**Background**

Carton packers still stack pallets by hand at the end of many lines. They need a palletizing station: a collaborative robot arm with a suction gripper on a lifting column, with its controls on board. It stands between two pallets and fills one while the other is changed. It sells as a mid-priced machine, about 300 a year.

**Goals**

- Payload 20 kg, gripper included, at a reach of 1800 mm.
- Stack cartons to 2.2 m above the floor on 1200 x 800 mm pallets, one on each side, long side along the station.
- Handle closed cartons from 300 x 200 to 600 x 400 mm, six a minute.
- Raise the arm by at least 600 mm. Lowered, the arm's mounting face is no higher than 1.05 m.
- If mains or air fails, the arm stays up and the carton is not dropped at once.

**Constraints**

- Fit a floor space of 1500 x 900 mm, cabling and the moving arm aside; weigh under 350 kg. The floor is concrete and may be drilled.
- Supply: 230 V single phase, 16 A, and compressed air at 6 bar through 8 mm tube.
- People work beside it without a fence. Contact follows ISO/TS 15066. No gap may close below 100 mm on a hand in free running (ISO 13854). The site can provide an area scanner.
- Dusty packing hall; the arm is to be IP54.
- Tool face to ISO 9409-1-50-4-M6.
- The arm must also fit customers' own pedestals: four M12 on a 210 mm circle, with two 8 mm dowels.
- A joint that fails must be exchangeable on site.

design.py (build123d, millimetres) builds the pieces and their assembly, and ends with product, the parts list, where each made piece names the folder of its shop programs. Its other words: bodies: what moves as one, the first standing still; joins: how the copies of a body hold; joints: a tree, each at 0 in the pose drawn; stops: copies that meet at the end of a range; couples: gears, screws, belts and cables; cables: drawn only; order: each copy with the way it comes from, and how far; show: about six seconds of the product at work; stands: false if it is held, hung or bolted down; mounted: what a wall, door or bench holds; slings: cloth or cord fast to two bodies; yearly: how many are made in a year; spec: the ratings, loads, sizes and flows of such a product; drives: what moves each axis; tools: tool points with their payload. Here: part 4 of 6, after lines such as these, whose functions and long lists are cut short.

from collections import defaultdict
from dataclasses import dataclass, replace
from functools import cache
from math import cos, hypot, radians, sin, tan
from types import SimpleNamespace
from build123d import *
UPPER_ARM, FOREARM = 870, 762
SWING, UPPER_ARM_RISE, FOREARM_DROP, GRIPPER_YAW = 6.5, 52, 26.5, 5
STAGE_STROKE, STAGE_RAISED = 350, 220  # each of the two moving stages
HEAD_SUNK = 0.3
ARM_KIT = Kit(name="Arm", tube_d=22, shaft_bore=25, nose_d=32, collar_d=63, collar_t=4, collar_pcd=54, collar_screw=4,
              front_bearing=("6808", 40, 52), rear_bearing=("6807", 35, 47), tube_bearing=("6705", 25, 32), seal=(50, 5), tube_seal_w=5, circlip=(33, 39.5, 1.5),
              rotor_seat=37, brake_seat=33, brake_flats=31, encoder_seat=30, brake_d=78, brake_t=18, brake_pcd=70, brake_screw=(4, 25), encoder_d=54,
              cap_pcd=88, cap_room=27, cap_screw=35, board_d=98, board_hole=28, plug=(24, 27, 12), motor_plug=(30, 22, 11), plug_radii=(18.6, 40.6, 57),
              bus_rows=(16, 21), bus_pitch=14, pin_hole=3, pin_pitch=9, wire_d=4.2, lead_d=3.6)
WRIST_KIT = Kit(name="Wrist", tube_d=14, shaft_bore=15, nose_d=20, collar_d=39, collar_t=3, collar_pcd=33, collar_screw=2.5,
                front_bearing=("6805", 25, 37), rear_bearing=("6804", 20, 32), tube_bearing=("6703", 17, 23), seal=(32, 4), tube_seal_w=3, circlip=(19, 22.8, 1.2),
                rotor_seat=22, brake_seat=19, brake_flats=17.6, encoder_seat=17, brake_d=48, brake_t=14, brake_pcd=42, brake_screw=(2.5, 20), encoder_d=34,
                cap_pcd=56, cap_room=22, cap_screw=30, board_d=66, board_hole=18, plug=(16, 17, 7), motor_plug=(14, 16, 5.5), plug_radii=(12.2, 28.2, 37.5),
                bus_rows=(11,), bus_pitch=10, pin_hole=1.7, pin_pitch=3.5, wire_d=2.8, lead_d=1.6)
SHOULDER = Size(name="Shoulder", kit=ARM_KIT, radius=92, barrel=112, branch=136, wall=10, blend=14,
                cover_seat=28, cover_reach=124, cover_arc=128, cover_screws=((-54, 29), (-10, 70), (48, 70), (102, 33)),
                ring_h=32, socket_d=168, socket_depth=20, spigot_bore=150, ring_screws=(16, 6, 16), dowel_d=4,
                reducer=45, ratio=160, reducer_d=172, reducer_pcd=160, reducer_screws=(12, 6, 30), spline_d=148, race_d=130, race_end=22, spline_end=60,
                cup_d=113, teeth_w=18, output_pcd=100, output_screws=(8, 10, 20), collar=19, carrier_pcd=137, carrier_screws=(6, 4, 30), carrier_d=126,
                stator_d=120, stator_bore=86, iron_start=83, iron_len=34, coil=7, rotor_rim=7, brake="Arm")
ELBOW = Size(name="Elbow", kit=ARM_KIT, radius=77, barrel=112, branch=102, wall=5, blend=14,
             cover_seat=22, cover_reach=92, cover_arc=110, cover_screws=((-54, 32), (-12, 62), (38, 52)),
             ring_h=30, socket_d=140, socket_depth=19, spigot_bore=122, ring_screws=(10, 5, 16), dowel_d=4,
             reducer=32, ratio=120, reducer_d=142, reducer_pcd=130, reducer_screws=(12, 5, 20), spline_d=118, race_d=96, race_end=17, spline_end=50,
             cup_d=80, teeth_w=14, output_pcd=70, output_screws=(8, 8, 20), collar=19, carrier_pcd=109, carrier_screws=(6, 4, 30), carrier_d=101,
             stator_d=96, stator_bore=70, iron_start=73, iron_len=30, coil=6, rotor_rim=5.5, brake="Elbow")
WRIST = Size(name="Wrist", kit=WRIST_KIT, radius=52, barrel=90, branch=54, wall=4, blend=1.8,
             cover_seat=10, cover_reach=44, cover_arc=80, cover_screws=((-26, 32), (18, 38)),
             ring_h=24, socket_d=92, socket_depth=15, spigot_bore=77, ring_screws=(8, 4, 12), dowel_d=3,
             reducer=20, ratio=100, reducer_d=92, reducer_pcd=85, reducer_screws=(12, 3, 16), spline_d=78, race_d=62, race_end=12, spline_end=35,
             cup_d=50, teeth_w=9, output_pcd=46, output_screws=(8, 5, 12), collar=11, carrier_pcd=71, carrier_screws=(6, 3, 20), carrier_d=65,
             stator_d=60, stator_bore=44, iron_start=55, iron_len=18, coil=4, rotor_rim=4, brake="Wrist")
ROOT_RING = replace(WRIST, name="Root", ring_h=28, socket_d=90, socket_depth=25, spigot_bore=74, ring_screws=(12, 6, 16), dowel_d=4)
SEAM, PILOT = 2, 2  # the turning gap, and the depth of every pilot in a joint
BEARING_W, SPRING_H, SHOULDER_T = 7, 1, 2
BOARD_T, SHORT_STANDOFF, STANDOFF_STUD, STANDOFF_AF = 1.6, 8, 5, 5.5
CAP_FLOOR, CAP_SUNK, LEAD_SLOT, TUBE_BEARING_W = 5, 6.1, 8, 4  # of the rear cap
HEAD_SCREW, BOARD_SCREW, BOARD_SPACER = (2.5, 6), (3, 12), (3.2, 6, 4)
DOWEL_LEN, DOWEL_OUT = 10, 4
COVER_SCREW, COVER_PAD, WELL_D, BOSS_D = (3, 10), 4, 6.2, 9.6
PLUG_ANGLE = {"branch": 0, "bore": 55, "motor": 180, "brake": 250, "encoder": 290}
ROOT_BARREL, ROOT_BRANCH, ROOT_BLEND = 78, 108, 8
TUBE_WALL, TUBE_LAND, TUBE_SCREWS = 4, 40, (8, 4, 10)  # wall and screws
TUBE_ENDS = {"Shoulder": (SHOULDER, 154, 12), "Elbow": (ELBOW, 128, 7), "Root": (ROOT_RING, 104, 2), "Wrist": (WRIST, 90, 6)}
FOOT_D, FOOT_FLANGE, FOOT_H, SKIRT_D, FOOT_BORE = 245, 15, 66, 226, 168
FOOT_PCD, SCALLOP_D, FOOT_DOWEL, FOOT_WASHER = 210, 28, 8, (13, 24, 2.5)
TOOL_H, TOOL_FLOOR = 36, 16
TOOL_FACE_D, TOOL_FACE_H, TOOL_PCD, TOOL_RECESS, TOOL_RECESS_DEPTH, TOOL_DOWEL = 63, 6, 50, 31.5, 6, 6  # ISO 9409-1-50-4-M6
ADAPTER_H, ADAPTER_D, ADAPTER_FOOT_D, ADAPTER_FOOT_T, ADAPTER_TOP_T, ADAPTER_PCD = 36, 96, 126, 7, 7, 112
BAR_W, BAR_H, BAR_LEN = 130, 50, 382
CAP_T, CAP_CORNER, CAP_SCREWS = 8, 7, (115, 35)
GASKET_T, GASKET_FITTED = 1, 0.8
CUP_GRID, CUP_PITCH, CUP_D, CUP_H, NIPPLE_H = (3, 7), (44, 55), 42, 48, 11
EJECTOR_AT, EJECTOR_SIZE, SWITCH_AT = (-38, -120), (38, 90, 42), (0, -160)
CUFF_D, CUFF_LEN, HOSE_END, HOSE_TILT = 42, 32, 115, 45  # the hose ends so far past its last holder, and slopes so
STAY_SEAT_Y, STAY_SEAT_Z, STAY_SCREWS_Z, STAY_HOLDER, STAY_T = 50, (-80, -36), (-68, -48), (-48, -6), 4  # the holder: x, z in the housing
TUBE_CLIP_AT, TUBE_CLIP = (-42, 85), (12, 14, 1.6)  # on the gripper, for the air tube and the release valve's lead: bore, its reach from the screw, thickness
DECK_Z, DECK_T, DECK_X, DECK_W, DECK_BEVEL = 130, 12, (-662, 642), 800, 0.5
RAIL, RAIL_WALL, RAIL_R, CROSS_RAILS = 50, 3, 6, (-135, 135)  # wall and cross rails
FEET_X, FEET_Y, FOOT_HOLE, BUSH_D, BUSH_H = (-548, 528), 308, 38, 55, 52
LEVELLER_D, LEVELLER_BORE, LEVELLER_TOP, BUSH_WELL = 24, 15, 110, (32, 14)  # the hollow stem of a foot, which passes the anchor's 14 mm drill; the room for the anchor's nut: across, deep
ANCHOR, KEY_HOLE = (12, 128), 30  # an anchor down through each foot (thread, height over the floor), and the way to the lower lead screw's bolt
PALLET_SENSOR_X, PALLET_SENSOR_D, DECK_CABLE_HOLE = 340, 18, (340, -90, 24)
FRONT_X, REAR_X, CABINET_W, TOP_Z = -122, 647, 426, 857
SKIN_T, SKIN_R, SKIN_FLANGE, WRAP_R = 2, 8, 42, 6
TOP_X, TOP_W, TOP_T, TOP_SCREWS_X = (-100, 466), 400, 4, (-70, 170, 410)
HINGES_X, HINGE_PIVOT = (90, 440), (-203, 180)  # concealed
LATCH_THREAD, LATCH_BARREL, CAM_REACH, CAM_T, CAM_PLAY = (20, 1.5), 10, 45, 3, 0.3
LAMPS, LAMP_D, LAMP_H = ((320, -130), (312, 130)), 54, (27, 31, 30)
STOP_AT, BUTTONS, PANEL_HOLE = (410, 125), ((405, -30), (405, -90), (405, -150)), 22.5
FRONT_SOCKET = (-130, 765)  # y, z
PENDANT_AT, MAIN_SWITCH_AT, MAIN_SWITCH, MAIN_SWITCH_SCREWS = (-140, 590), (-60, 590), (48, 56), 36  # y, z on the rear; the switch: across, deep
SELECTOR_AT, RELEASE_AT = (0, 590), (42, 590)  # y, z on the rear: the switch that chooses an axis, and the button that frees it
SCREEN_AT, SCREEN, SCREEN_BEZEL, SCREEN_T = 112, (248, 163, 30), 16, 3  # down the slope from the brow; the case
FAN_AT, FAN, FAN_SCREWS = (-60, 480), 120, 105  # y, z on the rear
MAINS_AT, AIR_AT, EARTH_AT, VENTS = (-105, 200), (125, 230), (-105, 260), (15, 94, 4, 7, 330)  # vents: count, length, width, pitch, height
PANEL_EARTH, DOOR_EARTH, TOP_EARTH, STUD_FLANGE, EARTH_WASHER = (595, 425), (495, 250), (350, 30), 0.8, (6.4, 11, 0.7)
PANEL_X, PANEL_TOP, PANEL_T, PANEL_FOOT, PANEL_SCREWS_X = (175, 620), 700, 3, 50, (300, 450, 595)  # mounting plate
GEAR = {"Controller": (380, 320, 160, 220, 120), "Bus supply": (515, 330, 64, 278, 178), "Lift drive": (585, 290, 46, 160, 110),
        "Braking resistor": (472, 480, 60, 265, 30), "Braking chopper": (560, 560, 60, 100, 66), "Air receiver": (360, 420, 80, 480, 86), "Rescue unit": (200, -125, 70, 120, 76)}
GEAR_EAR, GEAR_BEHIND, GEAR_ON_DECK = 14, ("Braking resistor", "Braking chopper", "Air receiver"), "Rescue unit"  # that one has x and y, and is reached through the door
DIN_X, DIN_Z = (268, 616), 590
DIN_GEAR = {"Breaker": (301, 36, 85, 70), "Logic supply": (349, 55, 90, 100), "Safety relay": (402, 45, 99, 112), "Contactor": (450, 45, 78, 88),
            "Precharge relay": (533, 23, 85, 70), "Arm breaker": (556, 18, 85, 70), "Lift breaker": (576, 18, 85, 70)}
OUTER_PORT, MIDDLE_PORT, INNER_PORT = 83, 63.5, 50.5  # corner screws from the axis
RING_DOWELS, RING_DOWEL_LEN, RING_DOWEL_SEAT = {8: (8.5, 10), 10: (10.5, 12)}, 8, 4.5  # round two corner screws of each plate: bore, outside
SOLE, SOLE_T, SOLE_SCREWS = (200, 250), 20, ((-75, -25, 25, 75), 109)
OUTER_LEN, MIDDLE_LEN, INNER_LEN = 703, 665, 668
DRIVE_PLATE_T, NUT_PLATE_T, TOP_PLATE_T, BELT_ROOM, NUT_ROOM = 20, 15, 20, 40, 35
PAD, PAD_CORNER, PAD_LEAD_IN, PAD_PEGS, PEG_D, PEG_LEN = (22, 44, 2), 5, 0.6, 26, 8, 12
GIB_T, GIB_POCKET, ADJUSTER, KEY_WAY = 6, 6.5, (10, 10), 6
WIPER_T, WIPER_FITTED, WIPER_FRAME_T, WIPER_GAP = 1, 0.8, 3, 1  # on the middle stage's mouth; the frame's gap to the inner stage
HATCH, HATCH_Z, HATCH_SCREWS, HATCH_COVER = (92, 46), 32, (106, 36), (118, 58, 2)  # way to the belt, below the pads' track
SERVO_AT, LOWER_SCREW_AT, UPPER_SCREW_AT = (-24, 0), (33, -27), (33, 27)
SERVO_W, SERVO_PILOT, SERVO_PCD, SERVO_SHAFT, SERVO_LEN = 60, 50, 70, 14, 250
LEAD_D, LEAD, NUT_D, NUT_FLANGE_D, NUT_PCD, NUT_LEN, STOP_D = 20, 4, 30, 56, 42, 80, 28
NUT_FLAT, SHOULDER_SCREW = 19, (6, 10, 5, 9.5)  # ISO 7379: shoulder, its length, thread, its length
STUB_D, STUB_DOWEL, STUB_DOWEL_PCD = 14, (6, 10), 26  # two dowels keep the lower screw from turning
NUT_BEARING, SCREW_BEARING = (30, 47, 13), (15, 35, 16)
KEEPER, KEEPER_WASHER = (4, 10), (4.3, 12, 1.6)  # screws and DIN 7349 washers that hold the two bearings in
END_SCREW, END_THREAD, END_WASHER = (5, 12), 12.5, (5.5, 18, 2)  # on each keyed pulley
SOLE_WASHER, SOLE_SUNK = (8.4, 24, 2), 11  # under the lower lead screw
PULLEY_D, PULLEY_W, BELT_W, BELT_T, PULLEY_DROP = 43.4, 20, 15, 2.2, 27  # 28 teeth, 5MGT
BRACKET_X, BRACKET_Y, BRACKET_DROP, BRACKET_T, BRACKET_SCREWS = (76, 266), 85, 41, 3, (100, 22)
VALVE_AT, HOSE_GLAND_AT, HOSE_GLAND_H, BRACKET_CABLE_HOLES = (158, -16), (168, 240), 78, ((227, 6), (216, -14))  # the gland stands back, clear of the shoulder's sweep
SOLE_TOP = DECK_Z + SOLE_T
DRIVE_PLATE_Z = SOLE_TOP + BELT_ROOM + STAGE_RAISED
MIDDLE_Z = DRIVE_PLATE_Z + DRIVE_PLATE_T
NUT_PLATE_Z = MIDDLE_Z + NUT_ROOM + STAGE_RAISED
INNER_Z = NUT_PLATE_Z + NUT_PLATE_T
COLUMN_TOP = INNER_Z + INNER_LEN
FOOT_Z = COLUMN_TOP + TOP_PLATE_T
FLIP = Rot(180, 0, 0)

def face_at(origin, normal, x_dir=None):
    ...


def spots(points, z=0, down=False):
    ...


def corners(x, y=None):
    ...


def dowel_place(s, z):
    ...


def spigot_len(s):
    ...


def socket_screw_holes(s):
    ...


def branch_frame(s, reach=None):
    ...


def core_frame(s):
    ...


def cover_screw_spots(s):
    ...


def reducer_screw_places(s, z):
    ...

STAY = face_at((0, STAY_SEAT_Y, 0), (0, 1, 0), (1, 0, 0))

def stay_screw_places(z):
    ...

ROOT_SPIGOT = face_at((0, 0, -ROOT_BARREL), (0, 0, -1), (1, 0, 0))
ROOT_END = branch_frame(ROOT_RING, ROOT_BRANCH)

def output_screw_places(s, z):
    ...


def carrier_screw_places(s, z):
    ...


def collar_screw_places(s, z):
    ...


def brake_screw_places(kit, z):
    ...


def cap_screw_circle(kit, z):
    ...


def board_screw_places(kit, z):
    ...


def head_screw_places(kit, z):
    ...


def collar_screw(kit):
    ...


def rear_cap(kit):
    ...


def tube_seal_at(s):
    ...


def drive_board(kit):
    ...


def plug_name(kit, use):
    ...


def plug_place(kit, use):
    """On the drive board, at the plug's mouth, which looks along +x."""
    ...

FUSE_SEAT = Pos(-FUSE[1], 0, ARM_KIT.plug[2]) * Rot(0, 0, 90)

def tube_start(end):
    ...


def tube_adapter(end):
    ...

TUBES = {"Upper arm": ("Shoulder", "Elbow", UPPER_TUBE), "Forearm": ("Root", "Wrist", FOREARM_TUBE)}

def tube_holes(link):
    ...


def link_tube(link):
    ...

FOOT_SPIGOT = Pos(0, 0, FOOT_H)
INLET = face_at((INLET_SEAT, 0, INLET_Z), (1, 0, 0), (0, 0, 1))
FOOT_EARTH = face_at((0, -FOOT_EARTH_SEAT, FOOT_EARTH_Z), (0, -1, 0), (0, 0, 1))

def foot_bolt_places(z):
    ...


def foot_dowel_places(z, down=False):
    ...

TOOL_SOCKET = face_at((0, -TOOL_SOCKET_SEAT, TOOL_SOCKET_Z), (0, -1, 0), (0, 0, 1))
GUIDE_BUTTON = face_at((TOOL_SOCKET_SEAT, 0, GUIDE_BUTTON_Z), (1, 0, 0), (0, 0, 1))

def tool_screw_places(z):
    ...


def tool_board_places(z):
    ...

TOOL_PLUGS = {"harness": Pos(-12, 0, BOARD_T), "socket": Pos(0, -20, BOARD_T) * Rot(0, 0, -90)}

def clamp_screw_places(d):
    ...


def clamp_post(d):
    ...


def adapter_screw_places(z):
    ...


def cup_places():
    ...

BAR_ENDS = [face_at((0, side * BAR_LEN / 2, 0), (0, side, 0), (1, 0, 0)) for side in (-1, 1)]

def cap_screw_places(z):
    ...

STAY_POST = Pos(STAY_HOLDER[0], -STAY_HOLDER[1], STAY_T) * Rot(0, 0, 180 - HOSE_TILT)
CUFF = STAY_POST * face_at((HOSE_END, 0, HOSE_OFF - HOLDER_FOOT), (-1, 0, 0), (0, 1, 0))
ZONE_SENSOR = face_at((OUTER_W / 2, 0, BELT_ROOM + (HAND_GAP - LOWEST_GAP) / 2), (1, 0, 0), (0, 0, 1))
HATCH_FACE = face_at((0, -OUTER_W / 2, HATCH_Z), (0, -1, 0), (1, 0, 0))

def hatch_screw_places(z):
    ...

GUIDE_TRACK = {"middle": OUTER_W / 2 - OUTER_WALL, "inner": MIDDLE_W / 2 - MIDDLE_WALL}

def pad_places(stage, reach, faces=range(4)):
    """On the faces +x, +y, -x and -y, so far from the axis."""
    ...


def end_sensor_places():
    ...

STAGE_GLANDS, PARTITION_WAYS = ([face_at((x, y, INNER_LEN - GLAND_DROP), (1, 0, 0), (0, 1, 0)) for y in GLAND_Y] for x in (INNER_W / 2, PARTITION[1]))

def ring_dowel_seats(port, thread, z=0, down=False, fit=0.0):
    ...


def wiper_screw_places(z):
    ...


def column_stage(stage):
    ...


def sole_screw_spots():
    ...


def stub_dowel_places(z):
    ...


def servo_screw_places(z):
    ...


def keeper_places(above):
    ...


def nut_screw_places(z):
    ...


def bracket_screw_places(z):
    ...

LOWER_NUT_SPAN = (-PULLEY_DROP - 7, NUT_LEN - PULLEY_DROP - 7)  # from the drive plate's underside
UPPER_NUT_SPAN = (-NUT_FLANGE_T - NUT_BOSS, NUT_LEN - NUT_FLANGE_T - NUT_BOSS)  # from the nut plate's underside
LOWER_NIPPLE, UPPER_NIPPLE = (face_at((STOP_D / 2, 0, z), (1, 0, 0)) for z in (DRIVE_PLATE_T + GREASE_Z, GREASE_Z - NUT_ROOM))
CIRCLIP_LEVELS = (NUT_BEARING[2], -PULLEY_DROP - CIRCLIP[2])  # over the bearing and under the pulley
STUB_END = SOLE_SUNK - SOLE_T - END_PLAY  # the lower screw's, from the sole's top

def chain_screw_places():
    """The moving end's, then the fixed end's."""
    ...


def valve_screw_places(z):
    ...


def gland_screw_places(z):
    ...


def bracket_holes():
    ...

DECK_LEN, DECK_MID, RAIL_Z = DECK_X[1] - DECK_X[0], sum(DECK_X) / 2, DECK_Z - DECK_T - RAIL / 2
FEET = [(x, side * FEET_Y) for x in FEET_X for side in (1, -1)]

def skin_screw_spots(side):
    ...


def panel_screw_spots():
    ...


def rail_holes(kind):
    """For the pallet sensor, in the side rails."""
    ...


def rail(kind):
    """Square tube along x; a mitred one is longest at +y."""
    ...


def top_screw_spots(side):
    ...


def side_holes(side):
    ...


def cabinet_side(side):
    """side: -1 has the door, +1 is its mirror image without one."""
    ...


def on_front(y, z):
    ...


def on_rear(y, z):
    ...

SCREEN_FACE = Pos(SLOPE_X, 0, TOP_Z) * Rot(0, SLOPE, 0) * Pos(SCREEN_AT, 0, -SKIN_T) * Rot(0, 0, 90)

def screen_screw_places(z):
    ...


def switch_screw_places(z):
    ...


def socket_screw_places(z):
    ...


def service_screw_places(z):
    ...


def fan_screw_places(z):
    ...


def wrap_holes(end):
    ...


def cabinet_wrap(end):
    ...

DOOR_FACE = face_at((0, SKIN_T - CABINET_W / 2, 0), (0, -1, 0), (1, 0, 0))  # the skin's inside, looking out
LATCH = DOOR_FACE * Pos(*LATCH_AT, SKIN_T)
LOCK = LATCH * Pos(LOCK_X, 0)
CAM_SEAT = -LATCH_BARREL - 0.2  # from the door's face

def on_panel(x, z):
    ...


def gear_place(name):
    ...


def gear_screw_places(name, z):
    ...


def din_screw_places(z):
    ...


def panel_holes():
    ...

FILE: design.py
def make_wrist_rear_cap():
    return rear_cap(WRIST_KIT)


def make_arm_drive_board():
    return drive_board(ARM_KIT)


def make_wrist_drive_board():
    return drive_board(WRIST_KIT)


def make_shoulder_tube_adapter():
    return tube_adapter("Shoulder")


def make_elbow_tube_adapter():
    return tube_adapter("Elbow")


def make_root_tube_adapter():
    return tube_adapter("Root")


def make_wrist_tube_adapter():
    return tube_adapter("Wrist")

def make_upper_arm_tube():
    return link_tube("Upper arm")


def make_forearm_tube():
    return link_tube("Forearm")


def make_outer_stage():
    return column_stage("outer")


def make_middle_stage():
    return column_stage("middle")


def make_inner_stage():
    return column_stage("inner")


def make_side_rail():
    return rail("side")


def make_end_rail():
    return rail("end")


def make_cross_rail():
    return rail("cross")


def make_door_side():
    return cabinet_side(-1)


def make_far_side():
    return cabinet_side(1)


def make_cabinet_front():
    return cabinet_wrap("front")


def make_cabinet_rear():
    return cabinet_wrap("rear")


# ================================================================ where everything sits
J1_HOUSING = Pos(0, 0, FOOT_Z + FOOT_H + SHOULDER.ring_h + SHOULDER.barrel) * Rot(0, 0, -90 - SWING)
J2_HOUSING = J1_HOUSING * face_at((SHOULDER.offset, 0, 0), (1, 0, 0), (0, -1, 0)) * Rot(0, 0, -UPPER_ARM_RISE)
J3_HOUSING = J2_HOUSING * Pos(UPPER_ARM, 0, 0) * Rot(0, 0, 180)
ROOT = J3_HOUSING * Pos(0, 0, -ELBOW.barrel - ELBOW.ring_h - ROOT_BARREL) * Rot(0, 0, 180 + UPPER_ARM_RISE + FOREARM_DROP) * FLIP
J4_HOUSING = ROOT * Pos(FOREARM, 0, 0) * Rot(0, 0, 180)
J5_HOUSING = J4_HOUSING * Pos(0, 0, -WRIST.offset) * Rot(0, 0, FOREARM_DROP) * face_at((0, 0, 0), (1, 0, 0), (0, 0, 1))
J6_HOUSING = J5_HOUSING * face_at((0, 0, -WRIST.offset), (0, 1, 0), (0, 0, 1))
TOOL_FLANGE = Pos((J6_HOUSING * Pos(0, 0, -WRIST.barrel - WRIST.ring_h)).position) * Rot(0, 0, GRIPPER_YAW)
TOOL = TOOL_FLANGE * Pos(0, 0, -TOOL_H)
BAR = TOOL * Pos(0, 0, -ADAPTER_H - BAR_H / 2)
FOOT = Pos(0, 0, FOOT_Z)


def axis(name, size, housing_at, spigot_at, case, output, limit, rated, peak, speed):
    """case and output: the bodies that carry the housing and the output flange."""
    return SimpleNamespace(name=name, size=size, housing=housing_at, core=housing_at * core_frame(size), spigot=spigot_at, case=case, output=output, rotor=f"{name} rotor",
                           limit=limit, rated=rated, peak=peak, speed=speed)


J1, J2, J3, J4, J5, J6 = AXES = [
    axis("J1", SHOULDER, J1_HOUSING, FOOT * FOOT_SPIGOT, "shoulder", "inner stage", 360, 750, 1000, 110),
    axis("J2", SHOULDER, J2_HOUSING, J1_HOUSING * branch_frame(SHOULDER), "upper arm", "shoulder", 360, 750, 1000, 110),
    axis("J3", ELBOW, J3_HOUSING, ROOT * ROOT_SPIGOT, "upper arm", "forearm", 160, 281, 459, 150),
    axis("J4", WRIST, J4_HOUSING, J5_HOUSING * branch_frame(WRIST), "forearm", "wrist 1", 360, 52, 107, 180),
    axis("J5", WRIST, J5_HOUSING, J6_HOUSING * branch_frame(WRIST), "wrist 1", "wrist 2", 360, 52, 107, 180),
    axis("J6", WRIST, J6_HOUSING, TOOL_FLANGE, "wrist 2", "hand", 360, 52, 107, 180)]
ADAPTERS = {"Shoulder": J2_HOUSING * branch_frame(SHOULDER), "Elbow": J3_HOUSING * branch_frame(ELBOW), "Root": ROOT * ROOT_END, "Wrist": J4_HOUSING * branch_frame(WRIST)}
HOSE_SIDE = {"Shoulder": 90, "Elbow": -90, "Root": -90, "Wrist": 90}  # the hose lies on top of both links
CLAMPS = {end: at * Pos(0, 0, tube_start(end) + TUBE_LAND / 2) * Rot(0, 0, HOSE_SIDE[end]) for end, at in ADAPTERS.items()}

places = defaultdict(list)
bodies = defaultdict(list, frame=[])
joins, joints, couples, drives, stops, cables = [], [], [], [], [], []
X, Y, Z = Vector(1, 0, 0), Vector(0, 1, 0), Vector(0, 0, 1)


def fit(piece, body, *at):
    """Places copies of a piece on a body, and gives their names."""
    first = len(places[piece])
    places[piece] += at
    names = [f"{piece}-{first + k + 1}" for k in range(len(at))]
    bodies[body] += names
    return names


def copies(piece, shape):
    return [at * shape for at in places[piece]]


def join(first, second, how):
    joins.extend([a, b, how] for a in first for b in second)


def way(at, direction=Z):
    return (at * Pos(direction)).position - at.position


def put(names, direction=None, travel=30):
    return [{"put": names} | ({"from": direction, "travel": travel} if direction else {})]


def put_by(names, *moves):
    """The moves run from the place outward."""
    return [{"put": names, "path": list(moves)}]


def put_in_place(names, how):
    return [{"put": names, "in_place": how}]


def group(name, steps, direction=None, travel=30):
    return [{"group": name, "steps": steps}, *put([f"@{name}"], direction, travel)]


def driven_in(names, at, travel):
    """One step for all that come the same way."""
    ways = defaultdict(list)
    for name, place in zip(names, at):
        ways[tuple(round(v, 5) + 0 for v in way(place))].append(name)
    return [step for direction, alike in ways.items() for step in put(alike, direction, travel)]


def cap_screws(d, length, body, at):
    return driven_in(fit(f"Cap screw M{d}x{length}", body, *at), at, length + 1)


def screws_round(d, length, body, at, *moves):
    """Screws that are brought in from the side; each move is a function of the screw's place."""
    return [step for name, place in zip(fit(f"Cap screw M{d}x{length}", body, *at), at) for step in put_by([name], way(place) * (length + 1), *[move(place) for move in moves])]


def away_from(centre, travel):
    return lambda place: Vector(place.position.X - centre.X, place.position.Y - centre.Y, 0).normalized() * travel


def sunk_screws(d, length, body, at):
    return driven_in(fit(f"Countersunk screw M{d}x{length}", body, *[place * Pos(0, 0, -HEAD_SUNK) for place in at]), at, length + 1)


def within(frame, local):
    return [frame * at for at in local]


def with_clinch_nuts(sheet, patterns, body="frame"):
    """A sheet piece, with a nut pressed into the back of each hole that takes one."""
    steps = put(sheet)
    for holes in (holes for holes in patterns if holes.clinch):
        at = [place * Pos(0, 0, -holes.depth) * FLIP for place in holes.places]
        nuts = fit(f"Clinch nut M{holes.clinch}", body, *at)
        join(nuts, sheet, "press")
        steps += driven_in(nuts, at, 3)
    return steps


def earth_nut(body, seat):
    """A toothed washer and a nut; the wire's ring terminal lies under them"""
    return put(fit("Earth washer", body, seat), way(seat), 16) + put(fit("Earth nut", body, seat * Pos(0, 0, EARTH_WASHER[2])), way(seat), 16)


def earth_stud(host, body, at):
    stud = fit("Earth stud", body, at)
    join(stud, host, "weld")
    return put(stud, way(at), 5) + earth_nut(body, at * Pos(0, 0, STUD_FLANGE))


def dowel_in(host, s, spigot_at, body):
    dowel = fit(f"Dowel {s.dowel_d}x{DOWEL_LEN}", body, spigot_at * dowel_place(s, spigot_len(s) + DOWEL_OUT - DOWEL_LEN))
    join(dowel, host, "press")
    return put(dowel, way(spigot_at), DOWEL_LEN)


def close_ring(s, spigot_at, body):
    """The radial screws of an interface, and the band over them."""
    _, thread, length = s.ring_screws
    return sunk_screws(thread, length, body, within(spigot_at, socket_screw_holes(s).places)) + put_in_place(fit(f"{s.name} band", body, spigot_at), "opened")


def cartridge(j):
    """Reducer, motor, brake, encoders and board of one axis; in service it is exchanged whole.
    The motor is built on its shaft, whose nose stands on the anvil while both bearings are pressed on, and then slides into the flexspline with its wave generator.
    Two lip seals, one outside the rotor shaft and one on the wire tube, and sealant under the shaft's collar keep the grease in."""
    s, kit, core, out, back = j.size, j.size.kit, j.core, j.spigot * Pos(0, 0, j.size.ring_h), way(j.core)
    own = lambda piece, body, at=core: fit(f"{s.name} {piece}", body, at)
    shared = lambda piece, body, z, at=core: fit(f"{kit.name} {piece}", body, at * Pos(0, 0, z))
    outer_ring, spline, generator = own("bearing outer ring", j.case), own("circular spline", j.case), own("wave generator", j.rotor)
    inner_ring, flexspline, tube = own("bearing inner ring", j.output, out), own("flexspline", j.output, out), own("wire tube", j.output, out)
    shaft, rotor, stator, flange, carrier = own("rotor shaft", j.rotor), own("rotor", j.rotor), own("stator", j.case), own("bearing flange", j.case), own("motor carrier", j.case)
    front = shared("front bearing inner", j.rotor, s.front_bearing_at) + shared("front bearing outer", j.case, s.front_bearing_at)
    rear = shared("rear bearing inner", j.rotor, s.carrier_end - BEARING_W) + shared("rear bearing outer", j.case, s.carrier_end - BEARING_W)
    spring, seal = shared("wave spring", j.case, s.front_bearing_at + BEARING_W), shared("shaft seal", j.case, s.hub_end - kit.seal[1])
    tube_seal, clip = shared("tube seal", j.rotor, tube_seal_at(s)), shared("circlip", j.rotor, s.carrier_end)
    back_face = core * Pos(0, 0, s.carrier_end)
    brake = fit(f"{s.brake} brake body", j.case, back_face) + fit(f"{s.brake} brake disc", j.rotor, back_face)
    motor_ring, output_ring = shared("motor encoder", j.rotor, s.read_head_at), shared("output encoder", j.output, s.read_head_at, out)
    cap, head, pad, board = (shared(piece, j.case, z) for piece, z in (("rear cap", s.carrier_end), ("read head", s.read_head_at), ("gap pad", s.cap_end), ("drive board", s.board_at)))
    tube_bearing_at = s.cap_end - CAP_FLOOR + 0.2
    tube_bearing = shared("tube bearing inner", j.output, tube_bearing_at, out) + shared("tube bearing outer", j.case, tube_bearing_at)
    plugs = [name for use in PLUG_ANGLE for name in fit("Fused plug" if (j, use) == (J3, "bore") else plug_name(kit, use), j.case, core * Pos(0, 0, s.board_at) * plug_place(kit, use))]
    join(front[:1] + rear[:1], shaft, "press")
    join(seal, flange, "press")
    join(tube_seal, generator, "press")
    join(tube_bearing[1:], cap, "press")
    join(rotor + motor_ring, shaft, "glue")
    join(stator, carrier, "glue")
    join(flexspline + output_ring, tube, "glue")
    join(pad, cap, "glue")
    join(plugs, board, "solder")
    bush = shared("wire bush", j.output, s.cap_end, out)
    join(bush, tube, "press")
    j.stator, j.magnets, j.gears = stator[0], rotor[0], generator + flexspline
    rear_end = put(cap) + put(tube_bearing, -back, 45) + put(head, -back, 40) + cap_screws(*HEAD_SCREW, j.case, within(core, head_screw_places(kit, s.read_head_at)))
    motor = (put(shaft) + put(generator, -back, 10) + cap_screws(*collar_screw(kit), j.rotor, within(core, collar_screw_places(s, s.spline_end - PILOT + kit.collar_t)))
             + put(front, back, 100) + put(spring, back, 90)
             + group(f"{j.name} bearing flange", put(flange) + put(seal, back, 10), back, 110) + put(rotor, back, 80)
             + group(f"{j.name} stator", put(carrier) + put(stator, -back, 60), back, 110)
             + put(rear, back, 35) + put_in_place(clip, "opened") + put(tube_seal, -back, 20))
    return (put(outer_ring + inner_ring + flexspline + spline) + group(f"{j.name} motor", motor, back, 30)
            + cap_screws(*s.carrier_screws[1:], j.case, within(core, carrier_screw_places(s, s.collar_end)))
            + put(brake, back, 35) + cap_screws(*kit.brake_screw, j.case, within(back_face, brake_screw_places(kit, kit.brake_t)))
            + put(motor_ring, back, 15) + put(tube, -back, s.board_at) + put(output_ring, back, 15)
            + group(f"{j.name} rear cap", rear_end, back, 40) + cap_screws(3, kit.cap_screw, j.case, within(core, cap_screw_circle(kit, s.cap_end - CAP_SUNK)))
            + put(bush, back, 10) + put(pad, back, 10) + put(fit("Board spacer", j.case, *within(core, board_screw_places(kit, s.cap_end))), back, 10)
            + group(f"{j.name} board", put(board) + put(plugs, back, 10), back, 10) + cap_screws(*BOARD_SCREW, j.case, within(core, board_screw_places(kit, s.board_at + BOARD_T))))


def joint_unit(j):
    """The cartridge in its housing, with the output flange on."""
    s, front = j.size, -way(j.core)
    case, flange, v_ring = fit(f"{s.name} housing", j.case, j.housing), fit(f"{s.name} output flange", j.output, j.spigot), fit(f"{s.name} V-ring", j.output, j.spigot * Pos(0, 0, s.ring_h))
    bush = fit(f"{s.kit.name} wire bush", j.output, j.spigot * Pos(0, 0, s.socket_depth) * FLIP)
    join(v_ring + bush, flange, "press")  # the V-ring is stretched on
    return (put(case) + dowel_in(case, s, j.housing * branch_frame(s), j.case) + group(f"{j.name} cartridge", cartridge(j), front, s.board_at + 20)
            + cap_screws(*s.reducer_screws[1:], j.case, within(j.core, reducer_screw_places(s, s.reducer_screws[1])))
            + group(f"{j.name} output", put(flange) + put(v_ring, -front, 5) + put(bush, front, 30), front, 10)
            + cap_screws(*s.output_screws[1:], j.output, within(j.spigot, output_screw_places(s, s.socket_depth))))


def close_cover(j):
    s = j.size
    lid, seal = fit(f"{s.name} cover", j.case, j.housing), fit(f"{s.name} cover seal", j.case, j.housing)
    join(seal, lid, "glue")
    return (group(f"{j.name} cover", put(lid) + put(seal, -way(j.housing), s.radius), way(j.housing), s.radius)
            + cap_screws(*COVER_SCREW, j.case, within(j.housing, spots(cover_screw_spots(s), s.cover_seat + COVER_PAD))))


def link(name, body):
    """A tube with an adapter bonded and screwed into each end."""
    first, last, _ = TUBES[name]
    at = ADAPTERS[first] * Pos(0, 0, tube_start(first))
    tube = fit(f"{name} tube", body, at)
    steps = put(tube)
    for end, holes in zip((first, last), tube_holes(name)):
        adapter = fit(f"{end} tube adapter", body, ADAPTERS[end])
        join(adapter, tube, "glue")
        steps += put(adapter, -way(ADAPTERS[end]), TUBE_LAND) + sunk_screws(*TUBE_SCREWS[1:], body, within(at, holes.places))
    return group(name, steps, way(at), 30)


def hose_clamp(end, body):
    at, d = CLAMPS[end], TUBE_ENDS[end][1]
    liner, saddle, strap = (fit(f"{end} clamp {piece}", body, at) for piece in ("liner", "saddle", "strap"))
    join(liner, [f"{'Upper arm' if body == 'upper arm' else 'Forearm'} tube-1"] + saddle + strap, "clamp")
    return (put_in_place(liner, "opened") + put(saddle, -way(at, Y), d / 2 + 10) + put(strap, way(at, Y), d / 2 + 10) + cap_screws(6, 16, body, within(at, clamp_screw_places(d)))
            + put(fit("Hose holder", body, at * clamp_post(d)), way(at, X), 12))


WRIST_STAY, GRIPPER_CLIP = J6_HOUSING * STAY, BAR * Pos(*TUBE_CLIP_AT, BAR_H / 2)


def hose_end():
    post, cuff, body = WRIST_STAY * STAY_POST, WRIST_STAY * CUFF, J6.case
    stay = put(fit("Hose stay", body, WRIST_STAY)) + put(fit("Hose holder", body, post), way(post), 10) + cap_screws(8, 16, body, [post * Pos(0, 0, -STAY_T) * FLIP])
    return (group("hose stay", stay, way(WRIST_STAY), 20) + cap_screws(4, 10, body, within(WRIST_STAY, stay_screw_places(STAY_T)))
            + put(fit("Hose cuff", body, cuff), -way(cuff), CUFF_LEN))


def gripper():
    body, adapter = fit("Gripper body", "hand", BAR), fit("Gripper adapter", "hand", TOOL)
    pin = fit("Dowel 6x12", "hand", TOOL * Pos(TOOL_PCD / 2, 0, -6.5))
    nipples, cups = fit("Cup nipple", "hand", *within(BAR, cup_places())), fit("Suction cup", "hand", *[BAR * at * Pos(0, 0, NIPPLE_H) for at in cup_places()])
    join(pin, adapter, "press")
    joins.extend([cup, nipple, "press"] for cup, nipple in zip(cups, nipples))  # stretched over the nipple's head
    steps = put(body)
    for end in within(BAR, BAR_ENDS):
        steps += put(fit("End gasket", "hand", end), way(end), 5) + put(fit("End cap", "hand", end * Pos(0, 0, GASKET_FITTED)), way(end), 10)
        steps += sunk_screws(5, 20, "hand", within(end, cap_screw_places(GASKET_FITTED + CAP_T)))
    steps += put(nipples, -Z, 10) + put(cups, -Z, 14)
    steps += put(fit("Ejector", "hand", BAR * Pos(*EJECTOR_AT, BAR_H / 2)), Z, 10)  # first, since it sweeps over the switch's place as it is screwed in
    steps += put(fit("Vacuum switch", "hand", BAR * Pos(*SWITCH_AT, BAR_H / 2)), Z, 10)
    steps += put(fit("Tube clip", "hand", GRIPPER_CLIP), Z, 10) + cap_screws(6, 10, "hand", [GRIPPER_CLIP * Pos(0, 0, TUBE_CLIP[2])])
    return (group("gripper adapter", put(adapter) + put(pin, Z, 12), -Z, 10) + cap_screws(6, 16, "hand", within(TOOL, tool_screw_places(-ADAPTER_TOP_T)))
            + group("gripper", steps, -Z, 60) + screws_round(6, 16, "hand", within(TOOL, adapter_screw_places(ADAPTER_FOOT_T - ADAPTER_H)), away_from(TOOL.position, 150)))


TOOL_BOARD = TOOL_FLANGE * Pos(0, 0, TOOL_FLOOR - TOOL_H + SHORT_STANDOFF)


def tool_end():
    flange, board = fit("Tool flange", "hand", TOOL_FLANGE), fit("Tool board", "hand", TOOL_BOARD)
    plugs = fit("Wrist power plug", "hand", TOOL_BOARD * TOOL_PLUGS["harness"]) + fit("Signal plug", "hand", TOOL_BOARD * TOOL_PLUGS["socket"])
    join(plugs, board, "solder")
    socket, button = within(TOOL_FLANGE, (TOOL_SOCKET, GUIDE_BUTTON))
    return (put(flange) + dowel_in(flange, WRIST, TOOL_FLANGE, "hand") + put(fit("Tool socket", "hand", socket), way(socket), 12) + put(fit("Guide button", "hand", button), way(button), 12)
            + put(fit(f"Standoff M3x{SHORT_STANDOFF}", "hand", *within(TOOL_FLANGE, tool_board_places(TOOL_FLOOR - TOOL_H))), Z, 10)
            + group("tool board", put(board) + put(plugs, Z, 10), Z, 35) + cap_screws(3, 6, "hand", within(TOOL_BOARD, tool_board_places(BOARD_T))))


def arm():
    """From the foot outward."""
    foot = fit("Foot", "inner stage", FOOT)
    steps = group("foot", put(foot) + dowel_in(foot, SHOULDER, J1.spigot, "inner stage") + put(fit("Arm connector", "inner stage", FOOT * INLET), X, 30), Z, 20)
    steps += cap_screws(4, 8, "inner stage", [FOOT * FOOT_EARTH]) + put(fit("Foot washer", "inner stage", *within(FOOT, foot_bolt_places(FOOT_FLANGE))), Z, 10)
    steps += cap_screws(12, 35, "inner stage", within(FOOT, foot_bolt_places(FOOT_FLANGE + FOOT_WASHER[2])))
    for j in (J1, J2):
        steps += group(f"{j.name} joint", joint_unit(j), way(j.spigot), 25) + close_ring(j.size, j.spigot, j.output)
    steps += link("Upper arm", "upper arm") + close_ring(SHOULDER, ADAPTERS["Shoulder"], "upper arm")
    steps += group("J3 joint", joint_unit(J3), -way(ADAPTERS["Elbow"]), 25) + close_ring(ELBOW, ADAPTERS["Elbow"], "upper arm")
    root = fit("Forearm root", "forearm", ROOT)
    steps += group("forearm root", put(root) + dowel_in(root, ELBOW, J3.spigot, "forearm") + dowel_in(root, ROOT_RING, ADAPTERS["Root"], "forearm"), -way(J3.spigot), 25)
    steps += close_ring(ELBOW, J3.spigot, "forearm") + link("Forearm", "forearm") + close_ring(ROOT_RING, ADAPTERS["Root"], "forearm")
    join(root, ["Root tube adapter-1"], "glue")  # retaining compound on the spigot, so that it can't fret
    for j, socket in ((J4, ADAPTERS["Wrist"]), (J5, J4.spigot), (J6, J5.spigot)):
        steps += group(f"{j.name} joint", joint_unit(j), -way(socket), 20) + close_ring(WRIST, socket, j.case)
    steps += group("tool flange", tool_end(), -Z, 20) + close_ring(WRIST, TOOL_FLANGE, "hand")
    fuse = fit("Wrist fuse", J3.case, J3.core * Pos(0, 0, ELBOW.board_at) * plug_place(ARM_KIT, "bore") * FUSE_SEAT)
    join(fuse, ["Fused plug-1"], "press")
    steps += put(fuse, way(J3.core), 20)
    for j in AXES:
        steps += close_cover(j)
    for end in CLAMPS:
        steps += hose_clamp(end, "upper arm" if end in ("Shoulder", "Elbow") else "forearm")
    return steps + gripper() + hose_end()


def guided(stage, z):
    """A moving stage with its set screws, gibs and pads."""
    body, foot = f"{stage} stage", Pos(0, 0, z)
    at = within(foot, pad_places(stage, GUIDE_TRACK[stage] - PAD[2]))
    backs = [place * Pos(0, 0, -GIB_T) for place in at]
    tube, screws, gibs, pads = fit(f"{stage.capitalize()} stage", body, foot), fit("Set screw M10x10", body, *backs), fit("Gib", body, *backs), fit("Slide pad", body, *at)
    joins.extend([pad, gib, "press"] for pad, gib in zip(pads, gibs))
    steps = put(tube) + driven_in(screws, at, 20)
    for place, gib, pad in zip(at, gibs, pads):
        steps += group(f"guide {pad}", put([gib]) + put([pad], way(place), PEG_LEN + 1), way(place), 20)
    return steps


def ring_dowels(host, body, frame, seats, thread):
    at = [frame * place * Pos(0, 0, -RING_DOWEL_LEN / 2) for place in seats.places]
    dowels = fit(f"Ring dowel {RING_DOWELS[thread][1]}", body, *at)
    join(dowels, host, "press")
    return driven_in(dowels, at, RING_DOWEL_LEN)


def column():
    """To change the belt: prop the middle stage 20 over its lower stop, take out the sole's bolt, run the lower screw up, and work through the hatch.
    For other repairs the column is exchanged whole. Pads and nuts are greased every 500 hours, with the lift down.
    A nut's flanks bear 1.1 N/mm2 at 32 m/min under the worst load, and the lift runs for a few seconds between two layers of cartons."""
    under, above, nut_plate, sole = Pos(0, 0, DRIVE_PLATE_Z), Pos(0, 0, MIDDLE_Z), Pos(0, 0, NUT_PLATE_Z), Pos(0, 0, DECK_Z)
    lower, upper, servo, belt_z = Pos(*LOWER_SCREW_AT), Pos(*UPPER_SCREW_AT), Pos(*SERVO_AT), Pos(0, 0, -PULLEY_DROP)
    drive_plate, sole_plate, foot_plate = fit("Drive plate", "middle stage", under), fit("Column sole", "frame", sole), fit("Nut plate", "inner stage", nut_plate)
    nut_bearing = fit("Nut bearing inner", "lower nut", under * lower) + fit("Nut bearing outer", "middle stage", under * lower)
    seat = above * upper * Pos(0, 0, -SCREW_BEARING[2])
    screw_bearing = fit("Screw bearing inner", "upper screw", seat) + fit("Screw bearing outer", "middle stage", seat)
    lower_set = fit("Lower nut", "lower nut", under * lower) + fit("Lower screw", "frame", lower * Pos(0, 0, SOLE_TOP))
    upper_set = fit("Upper screw", "upper screw", above * upper) + fit("Upper nut", "inner stage", nut_plate * upper)
    lower_set += fit("Lower catch nut", "lower nut", under * lower * Pos(0, 0, LOWER_NUT_SPAN[1]))
    upper_set += fit("Upper catch nut", "inner stage", nut_plate * upper * Pos(0, 0, UPPER_NUT_SPAN[1]))
    nipples = fit("Grease nipple", "lower nut", under * lower * LOWER_NIPPLE) + fit("Grease nipple", "inner stage", nut_plate * upper * UPPER_NIPPLE)
    joins.extend([nipple, nut, "press"] for nipple, nut in zip(nipples, (lower_set[0], upper_set[1])))
    motor = fit("Lift servo case", "middle stage", above * servo) + fit("Lift servo shaft", "servo shaft", above * servo)
    nut_pulley = fit("Nut pulley", "lower nut", under * lower * belt_z)
    pulleys = fit("Keyed pulley", "servo shaft", under * servo * belt_z) + fit("Keyed pulley", "upper screw", under * upper * belt_z)
    keys = fit("Parallel key", "servo shaft", under * servo) + fit("Parallel key", "upper screw", under * upper)
    stub_dowels = fit("Dowel 6x10", "frame", *within(lower, stub_dowel_places(SOLE_TOP - STUB_DOWEL[1] / 2)))
    grommets = fit("Partition grommet", "inner stage", *within(Pos(0, 0, INNER_Z), PARTITION_WAYS))
    join(nut_bearing[1:] + screw_bearing[1:], drive_plate, "press")
    join(nut_bearing[:1] + nut_pulley, lower_set[:1], "press")
    join(screw_bearing[:1], upper_set[:1], "press")
    join(stub_dowels, sole_plate, "press")
    join(grommets, ["Inner stage-1"], "press")
    clips, bolt = fit("Circlip", "lower nut", *[under * lower * Pos(0, 0, z) for z in CIRCLIP_LEVELS]), lower * Pos(0, 0, SOLE_TOP + STUB_END) * FLIP
    shaft_ends, hatch = [], Pos(0, 0, SOLE_TOP) * HATCH_FACE
    for body, at in (("servo shaft", under * servo * belt_z * FLIP), ("upper screw", under * upper * belt_z * FLIP)):
        shaft_ends += put(fit("End washer", body, at), -Z, 5) + cap_screws(*END_SCREW, body, [at * Pos(0, 0, END_WASHER[2])])
    sensors, zone, mouth = within(Pos(0, 0, SOLE_TOP), end_sensor_places()), Pos(0, 0, SOLE_TOP) * ZONE_SENSOR, above * Pos(0, 0, MIDDLE_LEN)
    keepers = within(under, keeper_places(True) + keeper_places(False))
    inner = (guided("inner", INNER_Z) + put_by(grommets, X * 10, Z * 40)
             + group("nut plate", put(foot_plate) + ring_dowels(foot_plate, "inner stage", nut_plate, ring_dowel_seats(INNER_PORT, 10, NUT_PLATE_T), 10), -Z, 10)
             + cap_screws(10, 35, "inner stage", within(nut_plate, spots(corners(INNER_PORT), down=True))) + put(upper_set, -Z, 250) + put(nipples[1:], X, 10)
             + put(fit("Shoulder screw", "inner stage", *within(nut_plate * upper, nut_screw_places(-SHOULDER_SCREW[1]))), -Z, 25))
    return (put(drive_plate) + ring_dowels(drive_plate, "middle stage", under, ring_dowel_seats(MIDDLE_PORT, 8, DRIVE_PLATE_T), 8)
            + put(nut_bearing, -Z, 20) + put(screw_bearing, Z, 20) + driven_in(fit("Keeper washer", "middle stage", *keepers), keepers, 5)
            + cap_screws(*KEEPER, "middle stage", [at * Pos(0, 0, KEEPER_WASHER[2]) for at in keepers]) + put(lower_set, -Z, 230)
            + put(nipples[:1], X, 10) + put_in_place(clips[:1], "opened")
            + put(motor, Z, 60) + cap_screws(5, 20, "middle stage", within(under, servo_screw_places(8))) + group("inner stage", inner, Z, SERVO_LEN + 60)
            + put(fit("Screw spacer", "upper screw", seat * FLIP), -Z, 35) + put(keys, X, 6) + put(nut_pulley, -Z, 260) + put_in_place(clips[1:], "opened")
            + put(pulleys, -Z, 30) + shaft_ends
            + put_in_place(fit("Lift belt", "middle stage", under * belt_z * Pos(0, 0, 1.5)), "wound")  # an endless belt, slid on with the two keyed pulleys
            + group("middle stage", guided("middle", MIDDLE_Z), Z, MIDDLE_LEN + 300) + cap_screws(8, 40, "middle stage", within(under, spots(corners(MIDDLE_PORT), down=True)))
            + group("sole", put(sole_plate) + put(stub_dowels, Z, 10) + ring_dowels(sole_plate, "frame", sole, ring_dowel_seats(OUTER_PORT, 10, SOLE_T), 10), -Z, 15)
            + put(fit("Sole washer", "frame", bolt), -Z, 15) + cap_screws(8, 16, "frame", [bolt * Pos(0, 0, SOLE_WASHER[2])])
            + put(fit("Outer stage", "frame", Pos(0, 0, SOLE_TOP)), Z, COLUMN_TOP) + cap_screws(10, 30, "frame", within(sole, spots(corners(OUTER_PORT), 11, down=True)))
            + driven_in(fit("End sensor", "frame", *sensors), sensors, 22) + put(fit("Zone sensor", "frame", zone), X, 22)
            + put(fit("Wiper", "middle stage", mouth), Z, INNER_LEN) + put(fit("Wiper frame", "middle stage", mouth * Pos(0, 0, WIPER_FITTED)), Z, INNER_LEN)
            + sunk_screws(3, 10, "middle stage", within(mouth, wiper_screw_places(WIPER_FITTED + WIPER_FRAME_T)))
            + put(fit("Belt cover", "frame", hatch), -Y, 12) + cap_screws(4, 8, "frame", within(hatch, hatch_screw_places(HATCH_COVER[2]))))


SIDE_RAILS = [Pos(DECK_MID, 0, RAIL_Z) * Rot(0, 0, a) * Pos(0, (DECK_W - RAIL) / 2) * (Rot(0, 180, 0) if a else Location()) for a in (0, 180)]


def base():
    """A weldment, on four levelling feet."""
    deck = fit("Deck", "frame", Pos(0, 0, DECK_Z - DECK_T))
    rails = (fit("Side rail", "frame", *SIDE_RAILS) + fit("End rail", "frame", *[Pos(DECK_MID, 0, RAIL_Z) * Rot(0, 0, a) * Pos(0, (DECK_LEN - RAIL) / 2) for a in (90, 270)])
             + fit("Cross rail", "frame", *[Pos(x, 0, RAIL_Z) * Rot(0, 0, 90) for x in CROSS_RAILS]))
    bushes = fit("Foot bush", "frame", *spots(FEET, DECK_Z - DECK_T))
    join(rails + bushes, deck, "weld")  # MIG, stitched
    join(rails[:2], rails[2:], "weld")
    sensors = [at * rail_holes("side")[0].places[0] for at in SIDE_RAILS]
    rail_bushes = [at * rail_holes("side")[1].places[0] for at in SIDE_RAILS]
    grommets, deck_grommet = fit("Rail grommet", "frame", *rail_bushes), fit("Deck grommet", "frame", Pos(*DECK_CABLE_HOLE[:2], DECK_Z))
    joins.extend([grommet, host, "press"] for grommet, host in zip(grommets + deck_grommet, rails[:2] + deck))
    return (put(deck) + put(bushes, -Z, 10) + put(rails[:2], -Z, 10) + put(rails[2:], -Z, 55)
            + group("feet", put(fit("Levelling foot", "frame", *spots(FEET))) + put(fit("Lock nut", "frame", *spots(FEET, DECK_Z - DECK_T - BUSH_H - 12)), Z, 60), -Z, 50)
            + driven_in(fit("Pallet sensor", "frame", *sensors), sensors, 35) + driven_in(grommets, rail_bushes, 10) + put(deck_grommet, Z, 15))


PANEL_STUD, DOOR_STUD, TOP_STUD = on_panel(*PANEL_EARTH), DOOR_FACE * Pos(*DOOR_EARTH) * FLIP, Pos(*TOP_EARTH, TOP_Z) * FLIP


def screwed_on(name):
    at = gear_place(name)
    return put(fit(name, "frame", at), way(at), 10) + cap_screws(5, 8, "frame", within(at, gear_screw_places(name, 2)))

def control_gear():
    panel, rail_at = fit("Mounting plate", "frame", Location()), on_panel(0, DIN_Z)
    din_rail = fit("DIN rail", "frame", rail_at)
    modules = [name for kind, (x, width, *_) in DIN_GEAR.items() for name in fit(kind, "frame", *[on_panel(x + k * (width + 2), DIN_Z) for k in range(1 + (kind == "Contactor"))])]
    join(modules, din_rail, "snap")
    steps = with_clinch_nuts(panel, panel_holes()) + cap_screws(6, 16, "frame", [PANEL_STUD * Pos(0, 0, -PANEL_T) * FLIP]) + earth_nut("frame", PANEL_STUD)
    steps += group("rail", put(din_rail) + put(modules, -Y, 10), -Y, 10) + cap_screws(5, 8, "frame", din_screw_places(1))
    return steps + [step for name in GEAR if name != GEAR_ON_DECK for step in screwed_on(name)]


def shell():
    """The welded cabinet with its door."""
    near, far, front, rear = (fit(name, "frame", Location()) for name in ("Door side", "Far side", "Cabinet front", "Cabinet rear"))
    door, door_frame = fit("Door", "door", DOOR_FACE), fit("Door frame", "frame", DOOR_FACE * Pos(0, 0, -SKIN_T))
    pivots = [Pos(x, *HINGE_PIVOT) for x in HINGES_X]
    leaves, arms = fit("Hinge leaf", "frame", *pivots), fit("Hinge arm", "door", *pivots)
    join(near + far, front + rear, "weld")  # spot welds in the laps
    join(leaves + door_frame, near, "weld")
    join(arms, door, "weld")
    light = fit("Status light", "frame", DOOR_FACE)
    join(light, near, "glue")
    fan, socket, pendant, switch, earth = on_rear(*FAN_AT), on_front(*FRONT_SOCKET), on_rear(*PENDANT_AT), on_rear(*MAIN_SWITCH_AT), on_rear(*EARTH_AT)
    mains, air, selector, release = (on_rear(*at) for at in (MAINS_AT, AIR_AT, SELECTOR_AT, RELEASE_AT))
    cam_back = LATCH * Pos(0, 0, CAM_SEAT - CAM_T) * FLIP
    return (with_clinch_nuts(near, side_holes(-1))
            + group("door", put(door) + put(leaves[:1] + arms[:1], Y, 10) + put(leaves[1:] + arms[1:], Y, 10) + earth_stud(door, "door", DOOR_STUD), Y, 50) + put(door_frame, Y, 10)
            + group("front", with_clinch_nuts(front, wrap_holes("front")), Y, 50) + group("rear", with_clinch_nuts(rear, wrap_holes("rear")), Y, 50)
            + group("far side", with_clinch_nuts(far, side_holes(1)), Y, 50) + put_by(light, Y * 80, -Z * TOP_Z)
            + put(fit("Latch case", "door", LATCH) + fit("Latch spindle", "latch", LATCH) + fit("Latch lever", "latch lever", LATCH) + fit("Latch lock", "lock", LOCK), -Y, 20)
            + put_by(fit("Latch nut", "door", LATCH * Pos(0, 0, -SKIN_T) * FLIP), Y * 80, Z * 300)
            + put_by(fit("Latch cam", "latch", LATCH), Y * 80, Z * 300) + put_by(fit("Latch washer", "latch", cam_back), Y * 80, Z * 300)
            + put_by(fit("Cap screw M4x8", "latch", cam_back * Pos(0, 0, 0.8)), Y * 80, Z * 300)
            + put(fit("Fan", "frame", fan * Pos(0, 0, -SKIN_T)), -X, 10) + cap_screws(4, 10, "frame", within(fan, fan_screw_places(0)))
            + put(fit("Front socket", "frame", socket), -X, 25) + cap_screws(3, 8, "frame", within(socket, socket_screw_places(3)))
            + put(fit("Pendant socket", "frame", pendant), X, 25) + cap_screws(3, 8, "frame", within(pendant, socket_screw_places(3)))
            + put_by(fit("Main switch", "frame", switch), -X * 250, Z * 400) + put(fit("Switch handle", "frame", switch), X, 15) + cap_screws(4, 12, "frame", within(switch, switch_screw_places(4)))
            + put(fit("Touch panel", "frame", SCREEN_FACE), way(SCREEN_FACE), 35) + sunk_screws(4, 8, "frame", within(SCREEN_FACE, screen_screw_places(SCREEN_T)))
            + put(fit("Inlet gland", "frame", mains), X, 12) + put(fit("Gland nut", "frame", mains * Pos(0, 0, -SKIN_T - 5)), -X, 10)
            + put(fit("Air service unit", "frame", air), X, 15) + cap_screws(4, 8, "frame", within(air, service_screw_places(2)))
            + put(fit("Axis selector", "frame", selector) + fit("Release button", "frame", release), X, 35)
            + put(fit("Panel nut", "frame", *[at * Pos(0, 0, -SKIN_T - 4) for at in (selector, release)]), -X, 35)
            + cap_screws(6, 16, "frame", [earth]) + earth_nut("frame", earth * Pos(0, 0, -SKIN_T) * FLIP))


def cabinet_top():
    top = TOP_Z + TOP_T
    lamp_bases, stop_base = fit("Lamp base", "frame", *spots(LAMPS, top)), fit("Stop switch", "frame", Pos(*STOP_AT, top))
    lenses, caps = fit("Lamp lens", "frame", *spots(LAMPS, top + LAMP_H[0])), fit("Lamp cap", "frame", *spots(LAMPS, top + sum(LAMP_H[:2])))
    lid = fit("Cabinet top", "frame", Pos(0, 0, TOP_Z))
    steps = put(lid) + earth_stud(lid, "frame", TOP_STUD)
    for lamp in zip(lamp_bases, lenses, caps):
        steps += put(list(lamp), Z, 30)
    return (steps + put(stop_base + fit("Stop button", "frame", Pos(*STOP_AT, top + 8)), Z, 55) + put(fit("Push button", "frame", *spots(BUTTONS, top)), Z, 45)
            + put(fit("Panel nut", "frame", *spots([*LAMPS, STOP_AT, *BUTTONS], TOP_Z - 4)), -Z, 50))


STAGE_GLANDS_AT = within(Pos(0, 0, INNER_Z), STAGE_GLANDS)
VALVE, HOSE_GLAND = Pos(*VALVE_AT, COLUMN_TOP), Pos(*HOSE_GLAND_AT, COLUMN_TOP)


def station():
    top, carried = Pos(0, 0, COLUMN_TOP), "inner stage"
    top_plate, pins = fit("Top plate", carried, top), fit("Dowel 8x20", carried, *within(top, foot_dowel_places(TOP_PLATE_T - 12)))
    join(pins, top_plate, "press")
    moving_end, fixed_end = chain_screw_places()
    bracket, grommets = fit("Chain bracket", carried, Location()), fit("Bracket grommet", carried, *spots(BRACKET_CABLE_HOLES, COLUMN_TOP))
    join(grommets, bracket, "press")
    return (base() + anchors() + group("column", column(), Z, 30) + cap_screws(10, 30, "frame", spots(sole_screw_spots(), SOLE_TOP))
            + group("control gear", control_gear(), Z, 30) + cap_screws(6, 12, "frame", spots(panel_screw_spots(), DECK_Z + PANEL_T)) + screwed_on(GEAR_ON_DECK)
            + put(fit("Energy chain", "frame", Location()), -Y, 30) + cap_screws(5, 10, "frame", fixed_end)
            + group("shell", shell(), Z, COLUMN_TOP)
            + screws_round(6, 12, "frame", spots(skin_screw_spots(1) + skin_screw_spots(-1), DECK_Z + SKIN_T), lambda at: Y * (-25 if at.position.Y > 0 else 25), lambda at: Z * TOP_Z)
            + group("cabinet top", cabinet_top(), Z, COLUMN_TOP - TOP_Z + 60) + sunk_screws(4, 8, "frame", spots(top_screw_spots(1) + top_screw_spots(-1), TOP_Z + TOP_T))
            + group("top plate", put(top_plate) + ring_dowels(top_plate, carried, top, ring_dowel_seats(INNER_PORT, 10, down=True), 10), Z, 10)
            + cap_screws(10, 30, carried, within(top, spots(corners(INNER_PORT), TOP_PLATE_T - 10.5))) + put(pins, Z, 15)
            + group("bracket", with_clinch_nuts(bracket, bracket_holes(), carried) + put(grommets, Z, 8), Y, 130)
            + cap_screws(6, 12, carried, within(top, bracket_screw_places(-BRACKET_T))) + cap_screws(5, 10, carried, moving_end)
            + put_by(fit("Stage gland", carried, *STAGE_GLANDS_AT), X * 9, -Z * 60, Y * 150) + put(fit("Air valve", carried, VALVE), Z, 10) + cap_screws(4, 30, carried, within(VALVE, valve_screw_places(24)))
            + put(fit("Hose gland", carried, HOSE_GLAND), Z, 10) + cap_screws(4, 10, carried, within(HOSE_GLAND, gland_screw_places(5))))


def anchors():
    """The station's weight holds 900 N m sideways and the arm may ask 1600, which leaves 570 N on each of two anchors."""
    seats = spots(FEET, LEVELLER_TOP)
    return (put(fit("Floor anchor", "frame", *spots(FEET)), Z, ANCHOR[1] + 10) + put(fit("Foot washer", "frame", *seats), Z, 25)
            + put(fit("Anchor nut", "frame", *spots(FEET, LEVELLER_TOP + FOOT_WASHER[2])), Z, 25))


# Every screw in the column, the arm and the gripper is fitted with medium threadlocker, except those of the joints' covers: it would crack their ABS.
order = station() + arm()


# ================================================================ how it moves
def hinge(name, on, moves, at, **more):
    joints.append({"name": name, "type": "hinge", "on": on, "moves": moves, "at": at.position, "axis": way(at)} | more)


STAGE_RANGE = [-STAGE_RAISED, STAGE_STROKE - STAGE_RAISED]
joints += [{"name": "lift", "type": "slide", "on": "frame", "moves": "middle stage", "at": [0, 0, MIDDLE_Z], "axis": Z, "range": STAGE_RANGE},
           {"name": "upper lift", "type": "slide", "on": "middle stage", "moves": "inner stage", "at": [0, 0, INNER_Z], "axis": Z, "range": STAGE_RANGE}]
for name, at in (("lower nut", LOWER_SCREW_AT), ("servo shaft", SERVO_AT), ("upper screw", UPPER_SCREW_AT)):
    hinge(name, "middle stage", name, Pos(*at, MIDDLE_Z - 8))
couples += [{"follows": "lower nut", "drive": "lift", "ratio": 360 / LEAD, "between": ["Lower nut-1", "Lower screw-1"], "unit": True},
            {"follows": "servo shaft", "drive": "lower nut", "between": ["Keyed pulley-1", "Nut pulley-1"], "belt": "Lift belt-1"},
            {"follows": "upper screw", "drive": "servo shaft", "between": ["Keyed pulley-2", "Keyed pulley-1"], "belt": "Lift belt-1"},
            {"follows": "upper lift", "drive": "upper screw", "ratio": LEAD / 360, "between": ["Upper nut-1", "Upper screw-1"], "unit": True}]
stops += [{"joint": name, "at": end, "between": [f"{which} {nut}-1", f"{which} screw-1"]}
          for name, which in (("lift", "Lower"), ("upper lift", "Upper")) for end, nut in zip(STAGE_RANGE, ("nut", "catch nut"))]
# The arm rises twice as far and as fast as the middle stage, with half the force: 700 mm at 76 mm/s. The servo gives 11.5 N m at the belt, and the screws pass on 39 % of its work.
# Weight asks 2150 N here. With the payload at full reach over a corner the pads add 2700 N when greased, and 4600 N when dry.
drives.append({"joint": "lift", "by": ["Lift servo case-1", "Lift servo shaft-1"], "rated": 7080, "peak": 10600, "speed": 38, "brake": True})
